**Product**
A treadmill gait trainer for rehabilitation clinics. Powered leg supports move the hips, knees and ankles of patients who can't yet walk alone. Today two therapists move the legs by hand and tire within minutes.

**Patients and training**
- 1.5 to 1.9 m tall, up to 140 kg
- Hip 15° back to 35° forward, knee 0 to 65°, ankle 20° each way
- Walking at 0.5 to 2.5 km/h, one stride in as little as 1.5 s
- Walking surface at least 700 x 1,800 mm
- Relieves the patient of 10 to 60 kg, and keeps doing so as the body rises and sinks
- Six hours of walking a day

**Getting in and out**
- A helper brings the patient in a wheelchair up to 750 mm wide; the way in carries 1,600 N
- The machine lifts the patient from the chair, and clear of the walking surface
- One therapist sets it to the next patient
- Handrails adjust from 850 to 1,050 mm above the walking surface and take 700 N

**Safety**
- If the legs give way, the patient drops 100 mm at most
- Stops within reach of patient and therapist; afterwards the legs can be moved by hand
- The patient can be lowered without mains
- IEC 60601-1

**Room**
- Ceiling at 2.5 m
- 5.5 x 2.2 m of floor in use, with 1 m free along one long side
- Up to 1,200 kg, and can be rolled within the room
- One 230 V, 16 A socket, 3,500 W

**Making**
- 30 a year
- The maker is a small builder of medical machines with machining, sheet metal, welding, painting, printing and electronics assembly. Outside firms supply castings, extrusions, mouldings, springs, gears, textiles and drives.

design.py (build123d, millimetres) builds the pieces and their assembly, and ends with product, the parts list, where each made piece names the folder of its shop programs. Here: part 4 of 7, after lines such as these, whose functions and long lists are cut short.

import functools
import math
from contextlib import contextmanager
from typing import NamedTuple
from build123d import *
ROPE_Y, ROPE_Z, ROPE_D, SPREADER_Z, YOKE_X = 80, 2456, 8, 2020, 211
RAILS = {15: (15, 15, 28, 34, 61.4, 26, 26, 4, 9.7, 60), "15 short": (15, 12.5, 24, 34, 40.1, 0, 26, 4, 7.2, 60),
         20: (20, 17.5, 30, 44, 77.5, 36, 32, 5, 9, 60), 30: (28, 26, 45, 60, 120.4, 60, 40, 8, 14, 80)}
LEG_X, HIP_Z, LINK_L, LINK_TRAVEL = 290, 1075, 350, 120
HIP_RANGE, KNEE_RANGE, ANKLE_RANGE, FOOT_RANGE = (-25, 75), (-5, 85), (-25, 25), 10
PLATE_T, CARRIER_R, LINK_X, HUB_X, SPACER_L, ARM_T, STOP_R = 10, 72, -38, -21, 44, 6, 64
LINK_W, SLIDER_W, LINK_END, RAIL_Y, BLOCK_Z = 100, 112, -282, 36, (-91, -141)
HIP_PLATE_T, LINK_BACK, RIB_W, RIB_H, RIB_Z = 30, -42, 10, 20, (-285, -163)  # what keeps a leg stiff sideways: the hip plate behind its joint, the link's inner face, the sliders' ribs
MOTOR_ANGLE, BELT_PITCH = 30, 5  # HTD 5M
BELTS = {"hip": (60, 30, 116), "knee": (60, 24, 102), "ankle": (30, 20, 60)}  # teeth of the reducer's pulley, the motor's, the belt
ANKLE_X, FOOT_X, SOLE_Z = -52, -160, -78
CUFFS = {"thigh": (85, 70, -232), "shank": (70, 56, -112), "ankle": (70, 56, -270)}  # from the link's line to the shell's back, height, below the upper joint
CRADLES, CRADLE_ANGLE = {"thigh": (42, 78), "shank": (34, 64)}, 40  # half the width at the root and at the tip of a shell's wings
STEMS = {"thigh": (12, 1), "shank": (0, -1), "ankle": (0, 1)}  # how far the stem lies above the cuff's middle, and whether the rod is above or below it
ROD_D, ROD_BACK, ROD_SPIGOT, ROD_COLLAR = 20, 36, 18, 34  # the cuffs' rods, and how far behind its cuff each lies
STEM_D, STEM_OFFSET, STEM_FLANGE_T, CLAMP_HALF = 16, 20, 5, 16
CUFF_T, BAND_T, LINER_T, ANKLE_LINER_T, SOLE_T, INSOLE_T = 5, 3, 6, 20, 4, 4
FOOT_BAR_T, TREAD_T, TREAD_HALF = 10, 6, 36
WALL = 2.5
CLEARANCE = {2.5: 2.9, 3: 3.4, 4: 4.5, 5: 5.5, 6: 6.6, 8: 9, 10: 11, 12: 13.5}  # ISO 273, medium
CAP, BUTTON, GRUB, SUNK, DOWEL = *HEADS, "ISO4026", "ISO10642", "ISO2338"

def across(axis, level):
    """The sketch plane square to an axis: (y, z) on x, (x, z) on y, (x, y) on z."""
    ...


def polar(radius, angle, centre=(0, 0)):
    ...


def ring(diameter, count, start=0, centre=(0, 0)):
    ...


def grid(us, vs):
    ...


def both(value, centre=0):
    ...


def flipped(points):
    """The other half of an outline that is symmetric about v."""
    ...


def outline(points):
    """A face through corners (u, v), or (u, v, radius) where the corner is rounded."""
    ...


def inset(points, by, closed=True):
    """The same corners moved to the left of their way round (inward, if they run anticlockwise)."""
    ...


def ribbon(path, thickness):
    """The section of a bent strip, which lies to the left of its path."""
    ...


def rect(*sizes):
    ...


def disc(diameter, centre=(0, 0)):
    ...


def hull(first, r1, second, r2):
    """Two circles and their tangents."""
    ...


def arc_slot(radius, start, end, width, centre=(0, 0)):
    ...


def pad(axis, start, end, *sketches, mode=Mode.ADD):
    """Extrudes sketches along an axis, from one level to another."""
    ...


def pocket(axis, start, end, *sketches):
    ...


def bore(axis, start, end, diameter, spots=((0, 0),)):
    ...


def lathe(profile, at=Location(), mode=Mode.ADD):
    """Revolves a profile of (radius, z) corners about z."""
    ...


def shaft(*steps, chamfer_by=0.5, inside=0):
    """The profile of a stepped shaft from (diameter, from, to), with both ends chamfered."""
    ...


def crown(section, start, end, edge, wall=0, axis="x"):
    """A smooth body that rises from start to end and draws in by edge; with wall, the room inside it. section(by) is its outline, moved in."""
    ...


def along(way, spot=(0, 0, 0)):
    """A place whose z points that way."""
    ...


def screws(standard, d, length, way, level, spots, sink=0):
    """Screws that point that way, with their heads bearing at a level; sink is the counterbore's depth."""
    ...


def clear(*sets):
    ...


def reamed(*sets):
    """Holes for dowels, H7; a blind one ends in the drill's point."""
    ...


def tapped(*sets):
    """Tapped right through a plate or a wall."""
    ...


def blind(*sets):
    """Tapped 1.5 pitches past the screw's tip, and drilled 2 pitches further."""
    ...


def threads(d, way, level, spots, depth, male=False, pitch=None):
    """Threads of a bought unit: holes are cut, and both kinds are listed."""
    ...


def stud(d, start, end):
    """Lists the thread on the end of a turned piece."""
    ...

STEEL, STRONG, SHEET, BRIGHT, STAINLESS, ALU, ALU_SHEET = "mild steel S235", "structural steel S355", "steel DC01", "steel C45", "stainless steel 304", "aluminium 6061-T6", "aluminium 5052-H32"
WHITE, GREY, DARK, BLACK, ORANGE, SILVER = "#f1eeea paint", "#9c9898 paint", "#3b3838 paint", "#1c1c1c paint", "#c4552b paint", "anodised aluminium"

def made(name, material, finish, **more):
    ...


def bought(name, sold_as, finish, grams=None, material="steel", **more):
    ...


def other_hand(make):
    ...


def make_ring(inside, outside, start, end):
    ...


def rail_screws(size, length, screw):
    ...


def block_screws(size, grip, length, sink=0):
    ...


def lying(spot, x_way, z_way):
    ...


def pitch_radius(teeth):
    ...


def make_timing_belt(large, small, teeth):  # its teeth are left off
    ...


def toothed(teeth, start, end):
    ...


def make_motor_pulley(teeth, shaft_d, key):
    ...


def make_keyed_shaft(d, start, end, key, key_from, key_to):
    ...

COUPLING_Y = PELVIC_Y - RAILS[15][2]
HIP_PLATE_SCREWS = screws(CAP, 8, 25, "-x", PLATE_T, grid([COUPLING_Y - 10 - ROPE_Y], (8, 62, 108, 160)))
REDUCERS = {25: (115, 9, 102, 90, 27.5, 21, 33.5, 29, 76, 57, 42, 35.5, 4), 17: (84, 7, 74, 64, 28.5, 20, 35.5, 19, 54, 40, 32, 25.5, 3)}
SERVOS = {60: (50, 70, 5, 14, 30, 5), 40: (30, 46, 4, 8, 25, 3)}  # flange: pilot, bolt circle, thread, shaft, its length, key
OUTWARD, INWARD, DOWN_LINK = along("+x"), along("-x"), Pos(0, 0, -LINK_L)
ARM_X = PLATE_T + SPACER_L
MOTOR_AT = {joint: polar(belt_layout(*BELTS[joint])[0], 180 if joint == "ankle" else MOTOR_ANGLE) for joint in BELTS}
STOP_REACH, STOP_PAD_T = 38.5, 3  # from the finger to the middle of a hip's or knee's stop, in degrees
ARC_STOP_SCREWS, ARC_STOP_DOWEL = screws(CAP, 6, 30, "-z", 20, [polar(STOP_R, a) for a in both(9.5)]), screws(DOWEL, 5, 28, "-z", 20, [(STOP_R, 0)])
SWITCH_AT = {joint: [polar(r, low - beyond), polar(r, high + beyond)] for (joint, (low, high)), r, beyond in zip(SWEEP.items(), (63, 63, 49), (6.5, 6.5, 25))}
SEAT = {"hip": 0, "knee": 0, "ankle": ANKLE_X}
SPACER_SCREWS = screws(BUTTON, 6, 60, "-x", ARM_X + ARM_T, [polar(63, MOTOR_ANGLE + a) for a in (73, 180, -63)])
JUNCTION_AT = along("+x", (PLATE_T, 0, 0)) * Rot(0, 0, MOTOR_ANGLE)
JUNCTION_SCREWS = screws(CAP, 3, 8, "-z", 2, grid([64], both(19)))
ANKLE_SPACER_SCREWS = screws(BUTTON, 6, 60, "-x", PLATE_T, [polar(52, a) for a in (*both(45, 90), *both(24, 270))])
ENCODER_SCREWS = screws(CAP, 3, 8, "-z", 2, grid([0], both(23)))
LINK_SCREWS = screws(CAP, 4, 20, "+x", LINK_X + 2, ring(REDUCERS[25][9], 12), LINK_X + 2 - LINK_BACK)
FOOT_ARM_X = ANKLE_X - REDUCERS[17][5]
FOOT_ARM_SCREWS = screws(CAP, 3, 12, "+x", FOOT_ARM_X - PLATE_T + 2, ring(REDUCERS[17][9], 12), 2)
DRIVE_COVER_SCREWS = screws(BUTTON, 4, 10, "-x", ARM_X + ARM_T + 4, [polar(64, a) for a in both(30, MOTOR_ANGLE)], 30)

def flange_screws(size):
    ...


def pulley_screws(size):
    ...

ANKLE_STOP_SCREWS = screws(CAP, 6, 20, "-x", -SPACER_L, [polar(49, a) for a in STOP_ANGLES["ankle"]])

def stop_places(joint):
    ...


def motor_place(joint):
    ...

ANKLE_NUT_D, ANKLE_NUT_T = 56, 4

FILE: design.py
ANKLE_MOTOR_SCREWS = screws(CAP, SERVOS[40][2], 18, "-z", 8, ring(SERVOS[40][1], 4, 45))
MOTOR_SCREWS = screws(CAP, SERVOS[60][2], 20, "-z", 8, ring(SERVOS[60][1], 4, 45))  # through flange and arm into the nut plate; the key reaches them from outside


def reducer_seat(joint, centre=Pos()):
    """The bore, the bolt circle, the stops and the limit switches of a joint."""
    size, seat = (17 if joint == "ankle" else 25), Pos(SEAT[joint], 0, 0)
    spot = (centre.position.Y, centre.position.Z)
    bore("x", SEAT[joint], SEAT[joint] + PLATE_T, REDUCERS[size][3], [spot])
    bore("x", SEAT[joint], SEAT[joint] + PLATE_T, 8, [(y + spot[0], z + spot[1]) for y, z in SWITCH_AT[joint]])  # M8 x 1
    if joint == "ankle":
        clear(ANKLE_STOP_SCREWS)
    else:
        tapped(JUNCTION_SCREWS.moved(centre * JUNCTION_AT), *(ARC_STOP_SCREWS.moved(centre * place) for place in stop_places(joint)))
        reamed(*(ARC_STOP_DOWEL.moved(centre * place) for place in stop_places(joint)))
    tapped(flange_screws(size).moved(centre * seat * INWARD), (ANKLE_SPACER_SCREWS if joint == "ankle" else SPACER_SCREWS).moved(centre))


def motor_seat(place, flange, grip):
    """Slots along the belt, which let the motor slide to tighten it."""
    pilot, circle, d = SERVOS[flange][:3]
    for across_slot, spots in ((pilot + 0.2, [(0, 0)]), (CLEARANCE[d] if flange == 60 else 6.4, ring(circle, 4, 45))):
        extrude([place * hull((u - 1.5, v), across_slot / 2, (u + 1.5, v), across_slot / 2) for u, v in spots], grip, dir=(-1, 0, 0), mode=Mode.SUBTRACT)


def make_reducer_housing(size):
    flange, thick, _, body, depth, top, _, hollow, output, *_ = REDUCERS[size]
    with BuildPart() as housing:
        lathe(shaft((body, -depth, 0), (flange, 0, thick), (body, thick, top - 1), chamfer_by=0.8, inside=hollow + 6.2))
        bore("z", 2, top, output + 0.2)
        clear(flange_screws(size))
    return housing.part


def make_reducer_output(size):
    top, _, hollow, output, circle, _, _, d = REDUCERS[size][5:]
    with BuildPart() as part:
        lathe(shaft((output, 2.1, top), inside=hollow + 6.2))
        bore("z", top - 2, top, hollow + 11)  # pilot
        threads(d, "-z", top, ring(circle, 12), 1.5 * d)
    return part.part


def make_reducer_input(size):
    depth, top, end, hollow, _, _, outside, circle, _ = REDUCERS[size][4:]
    with BuildPart() as part:
        lathe(shaft((outside, -end, -depth - 0.1), (hollow + 6, -depth - 0.1, top - 3), inside=hollow))
        threads(3, "+z", -end, ring(circle, 6), 5)
    return part.part


HIP_REDUCER = "strain wave reducer with hollow shaft and crossed roller bearing, size 25 high torque, 100 to 1, 140 N m mean, 204 peak, bore 29"
KNEE_REDUCER = "strain wave reducer with hollow shaft and crossed roller bearing, size 25 high torque, 50 to 1, 72 N m mean, 127 peak, bore 29"
ANKLE_REDUCER = "strain wave reducer with hollow shaft and crossed roller bearing, size 17, 100 to 1, 24 N m, bore 19"
HIP_SERVO = "servo motor 60 flange, 48 V 400 W, 1.27 N m, 5000 rpm top, with encoder"
KNEE_SERVO = "servo motor 60 flange, 48 V 200 W, 0.64 N m, 6000 rpm top, with encoder"
ANKLE_SERVO = "servo motor 40 flange, 48 V 100 W, 0.32 N m, 5000 rpm top, with encoder"


@bought("Hip reducer housing", HIP_REDUCER, "grey steel", 1428)
def make_hip_reducer_housing():
    return make_reducer_housing(25)


@bought("Hip reducer output", HIP_REDUCER, "bright steel", 420)
def make_hip_reducer_output():
    return make_reducer_output(25)


@bought("Hip reducer input", HIP_REDUCER, "bright steel", 200)
def make_hip_reducer_input():
    return make_reducer_input(25)


@bought("Knee reducer housing", KNEE_REDUCER, "grey steel", 1428)
def make_knee_reducer_housing():
    return make_reducer_housing(25)


@bought("Knee reducer output", KNEE_REDUCER, "bright steel", 420)
def make_knee_reducer_output():
    return make_reducer_output(25)


@bought("Knee reducer input", KNEE_REDUCER, "bright steel", 200)
def make_knee_reducer_input():
    return make_reducer_input(25)


@bought("Ankle reducer housing", ANKLE_REDUCER, "grey steel", 700)
def make_ankle_reducer_housing():
    return make_reducer_housing(17)


@bought("Ankle reducer output", ANKLE_REDUCER, "bright steel", 200)
def make_ankle_reducer_output():
    return make_reducer_output(17)


@bought("Ankle reducer input", ANKLE_REDUCER, "bright steel", 100)
def make_ankle_reducer_input():
    return make_reducer_input(17)


def make_servo(flange, length):
    pilot, circle, d, spindle = SERVOS[flange][:4]
    half, corner = flange / 2, 0.2 * flange
    with BuildPart() as motor:
        pad("z", 0, 8, rect(-half, half, -half, half, 0.1 * flange))
        pad("z", 8, length - 18, outline([p for k in range(4) for p in (polar(math.hypot(half, half - corner), 90 * k + side * math.degrees(math.atan2(half - corner, half))) for side in (-1, 1))]))
        lathe([(0, length - 18), (half - 2, length - 18), (half - 2, length, 3), (0, length)])  # encoder
        pad("z", -2.5, 0, disc(pilot))
        pad("z", length - 36, length - 20, rect(-1.3 * half, 2 - half, -9, 9, 2))  # socket
        bore("z", -2.5, length - 22, spindle + 0.1)
        bore("z", 8, length, 2 * d, ring(circle, 4, 45))
        clear(MOTOR_SCREWS if flange == 60 else ANKLE_MOTOR_SCREWS)
    return motor.part


def make_servo_shaft(flange):
    d, length, key = SERVOS[flange][3:]
    return make_keyed_shaft(d, -length, 30, key, -24, -13)


@bought("Hip motor", HIP_SERVO, "black paint", 1225)
def make_hip_motor():
    return make_servo(60, 86)


@bought("Hip motor shaft", HIP_SERVO, "bright steel", 75)
def make_hip_motor_shaft():
    return make_servo_shaft(60)


@bought("Knee motor", KNEE_SERVO, "black paint", 775)
def make_knee_motor():
    return make_servo(60, 70)


@bought("Knee motor shaft", KNEE_SERVO, "bright steel", 75)
def make_knee_motor_shaft():
    return make_servo_shaft(60)


@bought("Ankle motor", ANKLE_SERVO, "black paint", 378)
def make_ankle_motor():
    return make_servo(40, 53)


@bought("Ankle motor shaft", ANKLE_SERVO, "bright steel", 22)
def make_ankle_motor_shaft():
    return make_servo_shaft(40)


@bought("Hip motor pulley", "timing pulley HTD 5M, 30 teeth, bore 14 with keyway and set screw", SILVER, 65, "aluminium")
def make_hip_motor_pulley():
    return make_motor_pulley(BELTS["hip"][1], 14, 5)


@bought("Knee motor pulley", "timing pulley HTD 5M, 24 teeth, bore 14 with keyway and set screw", SILVER, 40, "aluminium")
def make_knee_motor_pulley():
    return make_motor_pulley(BELTS["knee"][1], 14, 5)


def make_input_pulley(teeth, size):
    with BuildPart() as pulley:
        toothed(teeth, 0, 15)
        bore("z", 0, 15, 16)
        if teeth > 40:
            pocket("z", 8, 15, disc(2 * pitch_radius(teeth) - 16))
        clear(pulley_screws(size))
    return pulley.part


@bought("Input pulley", "timing pulley HTD 5M, 60 teeth, flange-mounted on 35.5", SILVER, 190, "aluminium")
def make_large_input_pulley():
    return make_input_pulley(BELTS["hip"][0], 25)


@bought("Ankle input pulley", "timing pulley HTD 5M, 30 teeth, flange-mounted on 25.5", SILVER, 50, "aluminium")
def make_ankle_input_pulley():
    return make_input_pulley(BELTS["ankle"][0], 17)


@bought("Hip belt", "timing belt HTD 5M, 9 wide, 580 long", "black rubber", 18, "rubber", flexible=True)
def make_hip_belt():
    return make_timing_belt(*BELTS["hip"])


@bought("Knee belt", "timing belt HTD 5M, 9 wide, 510 long", "black rubber", 16, "rubber", flexible=True)
def make_knee_belt():
    return make_timing_belt(*BELTS["knee"])


@bought("Ankle belt", "timing belt HTD 5M, 9 wide, 300 long", "black rubber", 9, "rubber", flexible=True)
def make_ankle_belt():
    return make_timing_belt(*BELTS["ankle"])


ENCODER = "absolute encoder 36, hollow shaft 8 with clamp ring, 17 bit, 5 V"


@bought("Encoder", ENCODER, "black plastic", 35, "PBT")
def make_encoder():
    with BuildPart() as encoder:
        pad("z", 0, 12, disc(36))
        pad("z", 0, 2, rect(-5, 5, -28, 28, 4))
        bore("z", 0, 12, 14.1)
        clear(ENCODER_SCREWS)
    return encoder.part


@bought("Encoder hub", ENCODER, "bright steel", 8)
def make_encoder_hub():
    return make_ring(8, 14, 1, 12)


@made("Sensor shaft", "stainless steel 303", "stainless steel")
def make_sensor_shaft():  # takes the link's angle through the hollow reducer
    with BuildPart() as spindle:
        lathe(shaft((6, -8, -2), (4.6, -2, 0), (10, 0, 70), (8, 70, 92)))
        stud(6, -8, -2)
    return spindle.part


@made("Joint hub", "aluminium 7075-T6", SILVER)
def make_joint_hub():  # with the finger that meets the stops and damps the limit switches
    with BuildPart() as hub:
        pad("z", LINK_X + PLATE_T, HUB_X, disc(76), rect(0, 68, -9, 9, 3))
        fillet([e for e in hub.edges().filter_by(Axis.Z) if 30 < e.center().X < 40], 7)
        pad("z", HUB_X, HUB_X + 1.5, disc(39.96))
        bore("z", LINK_X, HUB_X + 2, 6)
        clear(LINK_SCREWS.seen_from(OUTWARD))
    return hub.part


@made("Joint spacer", ALU, SILVER)
def make_joint_spacer():
    with BuildPart() as spacer:
        lathe(shaft((14, 0, SPACER_L), inside=CLEARANCE[6]))
    return spacer.part


@made("Stop block", BRIGHT, "zinc steel")
def make_stop_block():  # ends the ankle's swing and the links' travel
    with BuildPart() as block:
        pad("z", 0, 27, rect(-6, 6, -10, 10))
        bore("z", 0, 21, 6)
    return block.part


@made("Joint stop", BRIGHT, "zinc steel")
def make_joint_stop():  # takes the peak torque of a hip or knee, 3.2 kN, on a dowel and two screws; either nose may face the finger
    flank = 9 + STOP_PAD_T
    with BuildPart() as stop:
        pad("z", 0, 27, arc_slot(STOP_R, -STOP_REACH, STOP_REACH, 12))
        pocket("z", 0, 27, *(Rot(0, 0, side * STOP_REACH) * rect(50, 80, -flank, flank) for side in (1, -1)))
        pocket("z", 20, 27, rect(50, 80, -17, 17))
        clear(ARC_STOP_SCREWS)
        reamed(ARC_STOP_DOWEL)
    return stop.part


@bought("Stop pad", "polyurethane pad 11 x 7 x 3, 90 Shore A", "#d8c49a rubber", 0.5, "polyurethane")
def make_stop_pad():
    with BuildPart() as cushion:
        pad("z", 20, 27, rect(57.3, 68.3, *both(STOP_PAD_T / 2)))
    return cushion.part


@made("Motor nut plate", STEEL, "zinc steel")
def make_motor_nut_plate():  # slides with the motor behind the arm
    with BuildPart() as plate:
        pad("z", -ARM_T - 5, -ARM_T, rect(-32, 32, -32, 32, 6))
        bore("z", -ARM_T - 5, -ARM_T, 53)
        tapped(MOTOR_SCREWS)
    return plate.part


@made("Ankle nut plate", STEEL, "zinc steel")
def make_ankle_nut_plate():  # slides with the motor, flush in the slider and clear of the belt
    with BuildPart() as plate:
        add(make_ring(20, ANKLE_NUT_D, -PLATE_T, ANKLE_NUT_T - PLATE_T))
        tapped(ANKLE_MOTOR_SCREWS)
    return plate.part


@bought("Junction block", "potted junction block with keyed sockets for motor, encoder, switches, gauge and loom, 48 V 30 A peak", "black plastic", 25, "PBT")
def make_junction_block():  # the leg's leads plug in here
    with BuildPart() as block:
        pad("z", 0, 7, rect(59, 96, -15, 15, 2))
        pad("z", 0, 2, rect(59, 69, -23, 23, 3))
        pad("z", 7, 10, rect(77, 92, -6, 6, 1))  # the loom's plug
        pocket("z", 2, 7, *(rect(x, x + 5, *both(4, y)) for x, y in grid((62, 69), both(7))))
        clear(JUNCTION_SCREWS)
    return block.part


def make_drive_arm(joint):
    motor = MOTOR_AT[joint]
    with BuildPart() as arm:
        pad("x", ARM_X, ARM_X + ARM_T, hull((0, 0), 71, motor, 44))
        bore("x", ARM_X, ARM_X + ARM_T, 12)
        pocket("x", ARM_X, ARM_X + ARM_T, hull(polar(58, MOTOR_ANGLE), 20, polar(math.hypot(*motor) - 62, MOTOR_ANGLE), 22), *(arc_slot(43, a - 26, a + 26, 18) for a in (150, 270)))
        motor_seat(motor_place(joint), 60, ARM_T)
        clear(SPACER_SCREWS)
        tapped(DRIVE_COVER_SCREWS, ENCODER_SCREWS.moved(along("+x", (ARM_X + ARM_T, 0, 0))))
    return arm.part


@made("Hip drive arm", ALU, SILVER)
def make_hip_drive_arm():
    return make_drive_arm("hip")


@made("Knee drive arm", ALU, SILVER)
def make_knee_drive_arm():
    return make_drive_arm("knee")


# ---------------------------------------------------------------- leg links

BOARD = along("+x", (PLATE_T + 8, 266, 48))
BOARD_W, BOARD_H, BOARD_HOLES = 80, 64, grid(both(36), both(28))
BOARD_PLUGS = {"supply": (-24, 26), "hip": (-4, 27), "knee": (17, 27), "ankle": (33, 0), "thigh": (-12, -27), "shank": (12, -27)}
HIP_INNER_SCREWS = screws(BUTTON, 4, 10, "+x", -4, [(-62, 88), (180, 25)], 60)
HIP_REAR_SCREWS = screws(CAP, 4, 20, "-z", 180, grid([5], (240, 296)), 10)
KNEE_INNER_SCREWS = screws(BUTTON, 4, 10, "+x", -4, [(-76, 18), (92, 198)], 60)
ANKLE_COVER_SCREWS = screws(BUTTON, 4, 10, "-x", PLATE_T + 4, [(-42, 0), (38, 0)], 20)
SLEEVE_SCREWS = screws(BUTTON, 4, 10, "+x", LINK_BACK - 2.5, grid([0], (-110, -240)), 6)
LAND_X = -RAILS["15 short"][2]
LINK_RAILS = [lying((LAND_X, y, LINK_END + 108), "+z", "+x") for y in both(RAIL_Y)]
LINK_BLOCKS = [lying((LAND_X, y, z), "+z", "+x") for z in BLOCK_Z for y in both(RAIL_Y)]  # two on each rail take the joint's torque as a couple
LINK_BLOCK_SCREWS = block_screws("15 short", PLATE_T, 14)
LENGTH_DRIVE = Pos(-14, 0, LINK_END + 12 + LINK_TRAVEL + 10)  # the face of the length motor
LEAD_HOLE_Z = LENGTH_DRIVE.position.Z + 44  # for that motor's cable
LENGTH_MOTOR_SCREWS = screws(CAP, 2.5, 10, "+z", -7, grid(both(8.5), [0]), 3)
LENGTH_BRACKET_SCREWS = screws(CAP, 4, 20, "-x", PLATE_T, grid(both(11.5), [LENGTH_DRIVE.position.Z - 5]))
NUT_BLOCK_SCREWS = screws(CAP, 4, 20, "+x", LINK_X, grid(both(11.5), [LINK_END + 5]), LINK_X - LINK_BACK)
LINK_STOP_SCREW = screws(CAP, 6, 20, "+x", LINK_X + 6, [(0, LENGTH_DRIVE.position.Z + 62)], LINK_X + 6 - LINK_BACK)
LENGTH_MOTOR = "planetary gear motor 22, 24 V 12 W with incremental and multi-turn absolute encoder, and lead screw Tr8 x 1.5 with flanged bronze nut, 400 N"


ROD_SCREW = screws(CAP, 10, 20, "+z", -PLATE_T - 2.5, [(0, 0)])


def rod_at(cuff):
    (radius, _, z), (rise, side) = CUFFS[cuff], STEMS[cuff]
    return radius + ROD_BACK, z + rise + side * STEM_OFFSET


CONDUIT_END = (36, 300, 115)
GRIP_SCREW = screws(CAP, 4, 14, "-x", PLATE_T + 4, [(CONDUIT_END[1] + 11, CONDUIT_END[2] - 26)])


@bought("Conduit grip", "screw-on cord grip for corrugated conduit NW 17", "black plastic", 14, "PA6")
def make_conduit_grip():
    x, y, z = CONDUIT_END
    with BuildPart() as grip:
        pad("y", y + 6, y + 16, outline([(PLATE_T, z - 32), (PLATE_T + 4, z - 32), (PLATE_T + 4, z - 15), (x + 14, z - 15, 12), (x + 14, z + 15, 12), (PLATE_T, z + 15)]))
        bore("y", y + 6, y + 16, 24, [(x, z)])
        clear(GRIP_SCREW)
    return grip.part


LOOP_X, LOOP_GRIP_SCREW = 18, screws(BUTTON, 4, 10, "-x", 3, [(-16, 0)])
LOOP_GRIPS = {"hip": (Pos(PLATE_T, 238, -1), 28), "knee": (Pos(PLATE_T, 99, -238) * Rot(-70, 0, 0), LOOP_X - PLATE_T)}  # place, and the cable's height over the plate


def make_loop_grip(joint):
    """Holds one end of the cable that flexes from hip to knee."""
    high = LOOP_GRIPS[joint][1]
    with BuildPart() as grip:
        pad("z", -5, 5, outline([(0, -22), (3, -22), (3, -8.5), (high + 8.5, -8.5, 8), (high + 8.5, 8.5, 8), (0, 8.5)]))
        bore("z", -5, 5, 12.5, [(high, 0)])
        clear(LOOP_GRIP_SCREW)
    return grip.part


@bought("Hip cord grip", "screw-on cord grip for cable 12, 28 high", "black plastic", 6, "PA6")
def make_hip_cord_grip():
    return make_loop_grip("hip")


@bought("Knee cord grip", "screw-on cord grip for cable 12, 8 high", "black plastic", 3, "PA6")
def make_knee_cord_grip():
    return make_loop_grip("knee")


@made("Left hip plate", ALU, SILVER)
def make_left_hip_plate():
    rear, inner = COUPLING_Y - ROPE_Y, PLATE_T - HIP_PLATE_T
    shape = [(0, -8), (rear, -8, 8), (rear, 172, 8), (170, 172, 80), (70, 146, 60), (-18, 146, 50), (-104, 76, 22), (-50, 28)]
    with BuildPart() as plate:
        pad("x", 0, PLATE_T, disc(2 * CARRIER_R), outline(shape))
        fillet([e for e in plate.edges().filter_by(Axis.X) if abs(math.hypot(e.center().Y, e.center().Z) - CARRIER_R) < 0.1 and abs(e.center().Z) > 1], 7)
        pad("x", inner, 0, outline(shape))
        pocket("x", inner, 0, disc(2 * (CARRIER_R + 3)), rect(-120, -10, -20, 180), rect(rear - 20.5, rear, -20, 180), disc(18, (HIP_INNER_SCREWS.seats[1].Y, HIP_INNER_SCREWS.seats[1].Z)))
        pocket("x", inner, PLATE_T, rect(175, 295, 100, 143, 14), rect(105, 155, 18, 60, 14), rect(244, 288, 28, 68, 12), rect(20, 135, 98, 122, 10))
        reducer_seat("hip")
        bore("x", 0, PLATE_T, 3, [(BOARD.position.Y + u, BOARD.position.Z + v) for u, v in BOARD_HOLES])
        clear(HIP_PLATE_SCREWS)
        tapped(HIP_INNER_SCREWS)
        blind(HIP_REAR_SCREWS, GRIP_SCREW, LOOP_GRIP_SCREW.moved(LOOP_GRIPS["hip"][0]))
    return plate.part


@made("Right hip plate", ALU, SILVER)
def make_right_hip_plate():
    return other_hand(make_left_hip_plate)


@made("Link plate", ALU, SILVER)
def make_link_plate():
    half = LINK_W / 2
    with BuildPart() as link:
        pad("x", LINK_BACK, LINK_X + PLATE_T, outline([(-half, LINK_END, 4), (half, LINK_END, 4), (half, half, half), (-half, half, half)]))
        pad("x", LINK_X + PLATE_T, LAND_X, *(rect(*both(8, y), LINK_END, LINK_END + 216) for y in both(RAIL_Y)))
        pocket("x", LINK_BACK, LINK_X + PLATE_T, rect(-18, 18, -222, -128, 12))
        clear(LINK_SCREWS, NUT_BLOCK_SCREWS, LINK_STOP_SCREW)
        tapped(SLEEVE_SCREWS)
        blind(*(rail_screws("15 short", 216, 18).moved(rail) for rail in LINK_RAILS))
    return link.part


def slider_top():
    """What both sliding plates have above their joint."""
    pad("x", -RIB_H, 0, *(rect(side * SLIDER_W / 2, side * (SLIDER_W / 2 - RIB_W), *RIB_Z) for side in (1, -1)))
    pocket("x", 0, PLATE_T, rect(-32, 32, -262, -170, 14), disc(14, (0, LEAD_HOLE_Z)))
    clear(LENGTH_BRACKET_SCREWS, *(LINK_BLOCK_SCREWS.moved(block) for block in LINK_BLOCKS))


def round_inside(part, radius):
    """Rounds the inside corners of a plate's outline for the cutter."""
    solid = part.solids()[0]
    corners = [e for e in solid.edges().filter_by(Axis.X) if sum(solid.is_inside(e.center() + Vector(0, *polar(0.5, a + 7))) for a in range(0, 360, 15)) > 12]
    fillet(corners, radius)


@made("Left thigh slider", ALU, SILVER)
def make_left_thigh_slider():
    half, top, knee, rod = SLIDER_W / 2, -CARRIER_R - 4, -LINK_L, rod_at("thigh")
    with BuildPart() as slider:
        pad("x", 0, PLATE_T, disc(2 * CARRIER_R, (0, knee)), hull((-50, knee + 12), 20, (-76, knee + 18), 9),
            outline([(-half, knee), (half, knee), (half, knee + 100, 8), (rod[0] - 8, knee + 100, 16), (rod[0] + 24, rod[1], 30), (104, knee + 210, 12), (half, knee + 210, 8), (half, top, 12), (-half, top, 12)]))
        round_inside(slider, 7)
        slider_top()
        reducer_seat("knee", DOWN_LINK)
        bore("x", 0, PLATE_T, ROD_SPIGOT, [rod_at("thigh")])
        tapped(KNEE_INNER_SCREWS.moved(DOWN_LINK), LOOP_GRIP_SCREW.moved(LOOP_GRIPS["knee"][0]))
    return slider.part


@made("Right thigh slider", ALU, SILVER)
def make_right_thigh_slider():
    return other_hand(make_left_thigh_slider)


@made("Left shank slider", ALU, SILVER)
def make_left_shank_slider():
    half, top, ankle = SLIDER_W / 2, -CARRIER_R - 4, -LINK_L
    ears = [p for y, z in (rod_at("ankle"), rod_at("shank")) for p in ((half, z - 18, 7), (y + 18, z - 18, 17), (y + 18, z + 18, 17), (half, z + 18, 7))]
    motor = MOTOR_AT["ankle"][0]
    with BuildPart() as slider:
        pad("x", 0, PLATE_T, hull((0, ankle), half + 3, (motor, ankle), 35), outline([(-half, ankle), (half, ankle), *ears, (half, top, 10), (-half, top, 10)]))
        round_inside(slider, 7)
        slider_top()
        bore("x", 0, PLATE_T, 12, [(0, ankle), (0, ankle - 44)])
        motor_seat(DOWN_LINK * motor_place("ankle"), 40, PLATE_T)
        pocket("x", 0, ANKLE_NUT_T, hull((motor - 1.5, ankle), ANKLE_NUT_D / 2 + 0.3, (motor + 1.5, ankle), ANKLE_NUT_D / 2 + 0.3))
        bore("x", 0, PLATE_T, ROD_SPIGOT, [rod_at("shank"), rod_at("ankle")])
        clear(ANKLE_SPACER_SCREWS.moved(DOWN_LINK))
        tapped(ANKLE_COVER_SCREWS.moved(DOWN_LINK), ENCODER_SCREWS.moved(DOWN_LINK * along("+x", (PLATE_T, 0, 0))))
    return slider.part


@made("Right shank slider", ALU, SILVER)
def make_right_shank_slider():
    return other_hand(make_left_shank_slider)


@made("Length motor bracket", ALU, SILVER)
def make_length_motor_bracket():
    with BuildPart() as bracket:
        pad("z", -10, 0, rect(-13, 14, -16.5, 16.5, 1.5))
        bore("z", -10, 0, 9)
        clear(LENGTH_MOTOR_SCREWS)
        blind(LENGTH_BRACKET_SCREWS.seen_from(LENGTH_DRIVE))
    return bracket.part


@made("Length nut block", ALU, SILVER)
def make_length_nut_block():
    with BuildPart() as block:
        pad("z", LINK_END, LINK_END + 10, rect(LINK_X + PLATE_T, -3, -16.5, 16.5, 1.5))
        bore("z", LINK_END, LINK_END + 10, 14, [(LENGTH_DRIVE.position.X, 0)])
        blind(NUT_BLOCK_SCREWS)
    return block.part


@bought("Length motor", LENGTH_MOTOR, "black paint", 115)
def make_length_motor():
    with BuildPart() as motor:
        lathe([(4.05, 0), (11, 0), (11, 24), (10.5, 24), (10.5, 56), (0, 56), (0, 12), (4.05, 12)])
        threads(2.5, "+z", 0, grid(both(8.5), [0]), 4)
    return motor.part


@bought("Length screw", LENGTH_MOTOR, "bright steel", 55)
def make_length_screw():
    with BuildPart() as screw:
        lathe(shaft((8, -LINK_TRAVEL - 23, 11.9)))
    return screw.part

@bought("Length nut", LENGTH_MOTOR, "bronze", 11, "bronze")
def make_length_nut():  # its flange takes the weight of the leg below
    with BuildPart() as nut:
        lathe(shaft((14.06, -LINK_TRAVEL - 22, -LINK_TRAVEL - 12), (18, -LINK_TRAVEL - 12, -LINK_TRAVEL - 10), chamfer_by=0.3, inside=8.1))
    return nut.part


@made("Ankle plate", ALU, SILVER)
def make_ankle_plate():
    with BuildPart() as plate:
        pad("x", ANKLE_X, -SPACER_L, disc(118))
        reducer_seat("ankle")
    return plate.part


FOOT = Pos(FOOT_X, 0, SOLE_Z)
FOOT_BAR_SCREWS = screws(CAP, 5, 20, "-x", FOOT_ARM_X, grid(both(6.5), [SOLE_Z - 5]))
FOOT_BAR_DOWELS = screws(DOWEL, 5, 28, "-x", FOOT_ARM_X, grid(both(16.5), [SOLE_Z - 5]))  # they pass the ankle's torque; their holes are reamed through arm and bar, screwed together
SOLE_HALF, SOLE_TOE, SOLE_HEEL, SOLE_CLAMP_R, LIFTER_X = 70, -185, 85, 55, 78
SOLE_SEAT_D, SOLE_SEAT_T = 15, 3.7  # the spot face under the pivot's head leaves 0.4 of end play, whatever the sheet's thickness
LIFTER_LOW, LIFTER_HIGH = (-110, 20), (8, 0)  # its anchors on the sole and on the cuff
CUFF_SCREWS = screws(SUNK, 5, 12, "+z", -CUFF_T - BAND_T, grid(both(14), [0]))  # from the face of the stem's flange
CUFF_SET_SCREWS = screws(GRUB, 6, 6, "-y", CLAMP_HALF, grid(both(8), [STEM_OFFSET]))
STEM_SET_SCREWS = screws(GRUB, 6, 6, "+z", -STEM_D / 2 - 6, grid([0], (-9, 1)))
LIFTER_L = math.hypot(LIFTER_HIGH[0] - LIFTER_LOW[0], CUFFS["ankle"][2] + LINK_L - SOLE_Z - LIFTER_LOW[1])
LIFTER_SPRING = {"wire": 1, "outer": 9, "active_coils": 90, "free_length": 125, "fitted_length": round(LIFTER_L - 4, 1), "ends": "hooks"}


@made("Foot arm", ALU, SILVER)
def make_foot_arm():
    with BuildPart() as arm:
        pad("x", FOOT_ARM_X - PLATE_T, FOOT_ARM_X, disc(58), rect(-22, 22, SOLE_Z - 11, 0, 3))
        round_inside(arm, 7)
        pad("x", FOOT_ARM_X, FOOT_ARM_X + 1.5, disc(29.96))
        bore("x", FOOT_ARM_X - PLATE_T, FOOT_ARM_X + 2, 6)
        clear(FOOT_ARM_SCREWS, FOOT_BAR_SCREWS)
        reamed(FOOT_BAR_DOWELS)
    return arm.part


@made("Foot bar", ALU, SILVER)
def make_foot_bar():
    reach, tail = FOOT_ARM_X - PLATE_T - FOOT_X, [(50, TREAD_HALF, 6), (14, TREAD_HALF, 7), (14, SOLE_CLAMP_R + 12, 10)]
    with BuildPart() as bar:
        pad("z", -FOOT_BAR_T, 0, outline([(reach, -22), (reach, 22), (50, 22, 7), *tail, *flipped(tail), (-50, -TREAD_HALF, 6), (50, -TREAD_HALF, 6), (50, -22, 7)]))
        bore("z", -FOOT_BAR_T, 0, 6, [(0, 0), (0, SOLE_CLAMP_R)])
        blind(FOOT_BAR_SCREWS.seen_from(FOOT))
        reamed(FOOT_BAR_DOWELS.seen_from(FOOT))
    return bar.part


@bought("Sole pivot", "flat-headed shoulder screw DIN 923 M6 x 4", "stainless steel", 8)
def make_sole_pivot():
    with BuildPart() as pivot:
        lathe(shaft((6, -9, 0), (8, 0, SOLE_T + 0.1), (13, SOLE_T + 0.1, SOLE_T + 3.2)))
        pocket("z", SOLE_T + 1.6, SOLE_T + 3.2, rect(-7, 7, -0.8, 0.8))
        stud(6, 0, -9)
    return pivot.part


@made("Sole plate", ALU_SHEET, SILVER)
def make_sole_plate():
    with BuildPart() as sole:
        pad("y", SOLE_TOE, SOLE_HEEL, ribbon([(-SOLE_HALF, 32), (-SOLE_HALF, 0, 8), (SOLE_HALF, 0, 8), (SOLE_HALF, 32)], SOLE_T))
        pocket("z", 0, SOLE_T, disc(8.25), arc_slot(SOLE_CLAMP_R, 90 - FOOT_RANGE, 90 + FOOT_RANGE, 6.1))
        bore("z", SOLE_SEAT_T, SOLE_T, SOLE_SEAT_D)
        bore("x", -SOLE_HALF, SOLE_HALF, 3, [LIFTER_LOW])
    return sole.part


@bought("Sole clamp", "screw with large flat head DIN 921 M6 x 12", "stainless steel", 6)
def make_sole_clamp():  # its head lies sunk in the insole, as the pivot's does
    with BuildPart() as screw:
        lathe(shaft((6, -12, 0), (14, 0, 3.1)))
        pocket("z", 1.5, 3.1, rect(-8, 8, -0.8, 0.8))
        stud(6, 0, -12)
    return screw.part


@made("Tread", "rubber", "black rubber")
def make_tread():  # it alone meets the belt: a short flat pad right under the ankle's axis, so that the patient's weight has no long lever on the drive
    with BuildPart() as tread:
        pad("z", -FOOT_BAR_T - TREAD_T, -FOOT_BAR_T, rect(-50, 50, *both(TREAD_HALF), 6))
    return tread.part


@made("Insole", "rubber", "black rubber")
def make_insole():
    with BuildPart() as insole:
        pad("z", SOLE_T, SOLE_T + INSOLE_T, rect(*both(SOLE_HALF - 8), SOLE_TOE, SOLE_HEEL, 10))
        pocket("z", SOLE_T, SOLE_T + INSOLE_T, disc(SOLE_SEAT_D), arc_slot(SOLE_CLAMP_R, 90 - FOOT_RANGE, 90 + FOOT_RANGE, 16))
    return insole.part


@made("Foot strap", "fabric", "black fabric")
def make_foot_strap():
    with BuildPart() as strap:
        pad("y", -20, 20, ribbon([(SOLE_HALF + 3, 10), (SOLE_HALF + 3, 78, 42), (-SOLE_HALF - 3, 78, 42), (-SOLE_HALF - 3, 10)], 3))
    return strap.part


@bought("Spring anchor", "spring anchor post M3 x 15", "stainless steel", 2)
def make_spring_anchor():
    with BuildPart() as anchor:
        lathe(shaft((3, -3, 0), (7, 0, 3), (4, 3, 13), (7, 13, 15), chamfer_by=0.3))
        stud(3, 0, -3)
    return anchor.part


@made("Foot lifter spring", STAINLESS, "stainless steel")
def make_foot_lifter_spring():
    return make_ring(LIFTER_SPRING["outer"] - 2 * LIFTER_SPRING["wire"], LIFTER_SPRING["outer"], 0, LIFTER_SPRING["fitted_length"])


@made("Cuff rod", BRIGHT, "chrome")
def make_cuff_rod():  # its spigot takes the shear in the slider, and its collar the bending
    r, end = (ROD_D - 0.05) / 2, 25 - FOOT_X
    with BuildPart() as rod:
        lathe([*shaft((ROD_SPIGOT - 0.02, 0.5 - PLATE_T, 0), (ROD_COLLAR, 0, 6.5))[:-3], (ROD_COLLAR / 2, 6), (r, 16), (r, end - 0.5), (r - 0.5, end), (0, end)])
        blind(ROD_SCREW)
    return rod.part


@bought("Washer M10", "large washer ISO 7093 M10", "zinc steel", 12)
def make_washer_m10():
    return make_ring(10.5, 30, 0, 2.5)


@bought("Cuff gauge", "bonded strain gauge bridge for a 20 shaft, potted with its amplifier, 24 V, RS-485", "black plastic", 18, "PBT")
def make_cuff_gauge():  # measures the force between robot and limb
    return make_ring(ROD_D + 0.05, 30, 19, 41)


@made("Cuff clamp", ALU, SILVER)
def make_cuff_clamp():  # it slides sideways on the rod, and the cuff's stem slides fore and aft in it
    with BuildPart() as clamp:
        pad("x", -CLAMP_HALF, CLAMP_HALF, rect(*both(CLAMP_HALF), -STEM_D / 2 - 6, STEM_OFFSET + CLAMP_HALF, 3))
        bore("x", -CLAMP_HALF, CLAMP_HALF, ROD_D, [(0, STEM_OFFSET)])
        bore("y", -CLAMP_HALF, CLAMP_HALF, STEM_D)
        CUFF_SET_SCREWS.cut(6, 0, CLAMP_HALF)
        STEM_SET_SCREWS.cut(6, 0, STEM_D / 2 + 6)
    return clamp.part


@made("Cuff stem", "stainless steel 303", "stainless steel")
def make_cuff_stem():
    with BuildPart() as stem:
        lathe(shaft((40, 0, STEM_FLANGE_T), (STEM_D - 0.05, STEM_FLANGE_T, ROD_BACK + CLAMP_HALF - BAND_T)))
        tapped(CUFF_SCREWS)
    return stem.part


def stem_place(cuff):
    return along("+y", (0, CUFFS[cuff][0] + BAND_T, STEMS[cuff][0])) * Rot(0, 0, 0 if cuff == "thigh" else 90)


def shell_path(cuff, beyond=0):
    """Thigh and calf lie in a shallow, open cradle, which takes any girth; above the ankle a stirrup carries the foot's springs."""
    radius = CUFFS[cuff][0]
    if cuff in CRADLES:
        root, tip = CRADLES[cuff]
        half = [polar((tip - root) / math.cos(math.radians(CRADLE_ANGLE)) + beyond, -CRADLE_ANGLE, (root, radius)), (root, radius, 9 * CUFF_T)]
    else:
        half = [(radius, -25 - beyond), (radius, radius, radius - 20)]
    return half + flipped(half)


def make_cuff_shell(cuff):
    radius, high, _ = CUFFS[cuff]
    with BuildPart() as shell:
        pad("z", -high / 2, high / 2, ribbon(shell_path(cuff), CUFF_T))
        clear(CUFF_SCREWS.moved(stem_place(cuff)))
        if cuff == "ankle":
            bore("x", -radius, radius, 3, [LIFTER_HIGH])
    return shell.part


def make_cuff_liner(cuff, thickness):
    high = CUFFS[cuff][1]
    with BuildPart() as liner:
        pad("z", -high / 2 - 3, high / 2 + 3, ribbon(inset(shell_path(cuff, 6), CUFF_T, closed=False), thickness))  # it stands out over the shell's edges
    return liner.part


def make_cuff_band(cuff):
    """Hook-and-loop webbing, clamped between stem and shell. It goes right round the limb and overlaps in front."""
    radius, high, _ = CUFFS[cuff]
    tip, root = inset(shell_path(cuff, 9), -BAND_T, closed=False)[:2]
    half, side, front, lap = [(*tip[:2], 7), root] if cuff in CRADLES else [root], tip[0], -radius - 5, BAND_T + 0.1
    corner = side - 16
    path = [(lap - side, 0), (lap - side, front + lap, corner - lap), (side, front + lap, corner), *half, *flipped(half), (-side, front, corner), (side - corner, front)]
    with BuildPart() as band:
        pad("z", -high / 2, high / 2, ribbon(path if cuff in CRADLES else [(-16, front + lap), *path[2:]], BAND_T))
        bore("y", radius, radius + BAND_T, CLEARANCE[5], [(seat.X, seat.Z) for seat in CUFF_SCREWS.moved(stem_place(cuff)).seats])
        if cuff == "ankle":
            bore("x", -side, side, 9, [LIFTER_HIGH])
    return band.part


@made("Thigh cuff", ALU_SHEET, BLACK)
def make_thigh_cuff():
    return make_cuff_shell("thigh")


@made("Shank cuff", ALU_SHEET, BLACK)
def make_shank_cuff():
    return make_cuff_shell("shank")


@made("Thigh band", "fabric", "black fabric")
def make_thigh_band():
    return make_cuff_band("thigh")


@made("Shank band", "fabric", "black fabric")
def make_shank_band():
    return make_cuff_band("shank")


@made("Thigh liner", "foam", "#262425 foam")
def make_thigh_liner():
    return make_cuff_liner("thigh", LINER_T)


@made("Shank liner", "foam", "#262425 foam")
def make_shank_liner():
    return make_cuff_liner("shank", LINER_T)


@made("Ankle cuff", ALU_SHEET, BLACK)
def make_ankle_cuff():
    return make_cuff_shell("ankle")


@made("Ankle band", "fabric", "black fabric")
def make_ankle_band():
    return make_cuff_band("ankle")


@made("Ankle liner", "foam", "#262425 foam")
def make_ankle_liner():  # 90 wide inside
    return make_cuff_liner("ankle", ANKLE_LINER_T)


@made("Leg board", "FR4", "green plastic")
def make_leg_board():
    with BuildPart() as board:
        pad("z", 0, 1.6, rect(*both(BOARD_W / 2), *both(BOARD_H / 2)))
        bore("z", 0, 1.6, 3.2, BOARD_HOLES)
    return board.part


@bought("Board standoff", "hexagon standoff M3 x 8, male and female", "brass", 1.5, "brass")
def make_board_standoff():
    with BuildPart() as standoff:
        pad("z", -8, 0, outline(ring(6.3, 6)))
        pad("z", -14, -8, disc(3))
        threads(3, "-z", 0, [(0, 0)], 7)
        stud(3, -8, -14)
    return standoff.part


# ---------------------------------------------------------------- leg covers

SHROUD = [(-158, -70, 24), (335, -70, 24), (335, 187, 24), (8, 187, 230), (-158, 66, 34)]
SHROUD_UNDERSIDE = [(-175, -90), (345, -90), (345, -10), (48, -10, 10), (48, 56, 8), (-42, 56, 8), (-48, 42), (-175, 42)]
KNEE_OUTLINE = [(-94, -102, 36), (42, -102, 44), (78, 40, 120), (78, 150, 34), (152, 186, 34), (140, 268, 40), (20, 248, 90), (-94, 172, 40)]
SHROUD_X, SHROUD_SEAM, KNEE_X, GUARD_X, NECK_X = (-52, 58), 220, (-58, 88), (24, 80), 100
CAPS = {"hip": (58, 152), "knee": (50, 136)}  # radius, x of the end


def pillow(corners, span, edges, wall=0):
    """A smooth body between two levels of x, fullest in the middle, that draws in by edges at its two faces."""
    middle, half = sum(span) / 2, (span[1] - span[0]) / 2 - wall
    levels = [(middle + half * s, edges[s > 0] * abs(s) ** 4) for s in (-1, -0.88, -0.72, -0.5, -0.25, 0, 0.25, 0.5, 0.72, 0.88, 1)]
    return Solid.make_loft([across("x", x) * outline(inset(corners, by + wall)).outer_wire() for x, by in levels])


@functools.cache
def guard_body(joint, wall=0):
    """The swelling over a joint's belt and arm."""
    return crown(lambda by: hull((0, 0), 82 - by, MOTOR_AT[joint], CAPS[joint][0] + 6 - by), *GUARD_X, 20, wall)


@functools.cache
def shroud_body(wall=0):
    return pillow(SHROUD, SHROUD_X, (9, 16), wall)


@functools.cache
def knee_body(wall=0):
    return pillow(KNEE_OUTLINE, KNEE_X, (8, 26), wall)


def neck(joint):
    radius = CAPS[joint][0]
    lathe([(0, GUARD_X[0] + 20), (radius + 3, GUARD_X[0] + 20), (radius + 4.5, GUARD_X[1] - 6, 40), (radius, NECK_X), (0, NECK_X)], along("+x", (0, *MOTOR_AT[joint])))


def bosses(sets, start, end):
    pad("x", start, end, *(disc(14, (seat.Y, seat.Z)) for seat in sets.seats))
    clear(sets)


@made("Left hip outer cover", "PA12", WHITE)
def make_left_hip_outer_cover():
    with BuildPart() as cover:
        add(shroud_body())
        add(shroud_body(WALL), mode=Mode.SUBTRACT)
        pocket("x", -60, 70, outline(SHROUD_UNDERSIDE), rect(SHROUD_SEAM, 350, -90, 200))
        pocket("x", -60, 0, rect(-175, 350, -90, 200))
        add(guard_body("hip"))
        neck("hip")
        add(guard_body("hip", WALL), mode=Mode.SUBTRACT)
        bore("x", GUARD_X[0] + 30, NECK_X, 2 * (CAPS["hip"][0] - WALL), [MOTOR_AT["hip"]])
        bosses(DRIVE_COVER_SCREWS, ARM_X + ARM_T, GUARD_X[1] - 1.5)
    return cover.part


@made("Left hip inner cover", "PA12", WHITE)
def make_left_hip_inner_cover():
    with BuildPart() as cover:
        add(shroud_body())
        add(shroud_body(WALL), mode=Mode.SUBTRACT)
        pocket("x", -60, 70, outline(SHROUD_UNDERSIDE), rect(SHROUD_SEAM, 350, -90, 200))
        pocket("x", -0.3, 70, rect(-175, 350, -90, 200))
        bosses(HIP_INNER_SCREWS, SHROUD_X[0] + 1, 0)
    return cover.part


@made("Left hip rear cover", "PA12", WHITE)
def make_left_hip_rear_cover():
    with BuildPart() as cover:
        add(shroud_body())
        add(shroud_body(WALL), mode=Mode.SUBTRACT)
        pocket("x", -60, 70, rect(-175, SHROUD_SEAM + 3, -90, 200), rect(COUPLING_Y - ROPE_Y - 24, 350, -90, 200), rect(-175, 350, -90, -10))
        pad("z", 172, 186, *(disc(14, (seat.X, seat.Y)) for seat in HIP_REAR_SCREWS.seats))
        clear(HIP_REAR_SCREWS)
    return cover.part


def knee_shell():
    add(knee_body())
    add(knee_body(WALL), mode=Mode.SUBTRACT)
    pocket("x", -49, GUARD_X[0] + 1, outline([(-76, -110), (170, -110), (170, 280), (-76, 280)]))  # the thigh enters above, the shank swings out behind


@made("Left knee outer cover", "PA12", WHITE)
def make_left_knee_outer_cover():
    with BuildPart() as cover:
        knee_shell()
        pocket("x", -70, 0, rect(-110, 170, -120, 280))
        add(guard_body("knee").cut(knee_body(1)))
        neck("knee")
        add(guard_body("knee", WALL), mode=Mode.SUBTRACT)
        bore("x", GUARD_X[0] + 30, NECK_X, 2 * (CAPS["knee"][0] - WALL), [MOTOR_AT["knee"]])
        bosses(DRIVE_COVER_SCREWS._replace(seats=DRIVE_COVER_SCREWS.seats[:1]), ARM_X + ARM_T, KNEE_X[1] - 1.5)
        bosses(DRIVE_COVER_SCREWS._replace(seats=DRIVE_COVER_SCREWS.seats[1:]), ARM_X + ARM_T, GUARD_X[1] - 1.5)
    return cover.part


@made("Left knee inner cover", "PA12", WHITE)
def make_left_knee_inner_cover():
    with BuildPart() as cover:
        knee_shell()
        pocket("x", -0.3, 100, rect(-110, 170, -120, 280))
        bosses(KNEE_INNER_SCREWS, KNEE_X[0] + 1, 0)
    return cover.part


def make_motor_cap(joint):
    radius, end = CAPS[joint]
    with BuildPart() as cap:
        lathe([(radius - 5, NECK_X - 6), (radius - WALL - 0.15, NECK_X - 6), (radius - WALL - 0.15, NECK_X), (radius, NECK_X), (radius - 2, end - 5, 5), (radius - 9, end - 5), (radius - 11, end, 3), (0, end),
               (0, end - WALL), (radius - 13, end - WALL), (radius - 13, end - 7.5), (radius - 5, end - 7.5)])
    return cap.part


@made("Hip motor cap", "PA12", WHITE)
def make_hip_motor_cap():
    return make_motor_cap("hip")


@made("Knee motor cap", "PA12", WHITE)
def make_knee_motor_cap():
    return make_motor_cap("knee")


SLEEVE_ROWS = [(-80, 64, 21), (-128, 66, 22), (-176, 65, 21.5), (-224, 63, 20), (-272, 61.5, 18.5)]  # z, half its depth, x of its outer face


@made("Left link sleeve", "PA12", WHITE)
def make_left_link_sleeve():
    def body(wall):
        return Solid.make_loft([across("z", z) * rect(LINK_X - 8 + wall, x - wall, *both(half - wall), 11 - wall).outer_wire() for z, half, x in SLEEVE_ROWS])

    with BuildPart() as sleeve:
        add(body(0))
        add(body(WALL), mode=Mode.SUBTRACT)
        pocket("z", -280, -91, rect(-1.5, PLATE_T + 1.5, 45, 70))  # the cuffs' ears slide here
        bosses(SLEEVE_SCREWS, LINK_X - 7, LINK_BACK)
    return sleeve.part


@made("Left ankle cover", "PA12", WHITE)
def make_left_ankle_cover():
    def body(wall):
        drive = crown(lambda by: hull((0, 0), 67 - by, MOTOR_AT["ankle"], 42 - by), ANKLE_X + 2, 27, 7, wall)
        return drive.fuse(crown(lambda by: disc(2 * (34 - by), MOTOR_AT["ankle"]), 12, 69, 5, wall))

    with BuildPart() as cover:
        add(body(0))
        add(body(WALL), mode=Mode.SUBTRACT)
        pocket("x", -60, PLATE_T + 1.5, rect(-58, 70, 22, 80))  # the shank enters here; the opening ends across the rear wall, which keeps its thickness
        pocket("x", 0, 21.5, rect(14, 34, 40, 80))  # the cables enter here
        bosses(ANKLE_COVER_SCREWS, PLATE_T, 26)
    return cover.part


@made("Right hip outer cover", "PA12", WHITE)
def make_right_hip_outer_cover():
    return other_hand(make_left_hip_outer_cover)


@made("Right hip inner cover", "PA12", WHITE)
def make_right_hip_inner_cover():
    return other_hand(make_left_hip_inner_cover)


@made("Right hip rear cover", "PA12", WHITE)
def make_right_hip_rear_cover():
    return other_hand(make_left_hip_rear_cover)


@made("Right knee outer cover", "PA12", WHITE)
def make_right_knee_outer_cover():
    return other_hand(make_left_knee_outer_cover)


@made("Right knee inner cover", "PA12", WHITE)
def make_right_knee_inner_cover():
    return other_hand(make_left_knee_inner_cover)


@made("Right link sleeve", "PA12", WHITE)
def make_right_link_sleeve():
    return other_hand(make_left_link_sleeve)


@made("Right ankle cover", "PA12", WHITE)
def make_right_ankle_cover():
    return other_hand(make_left_ankle_cover)
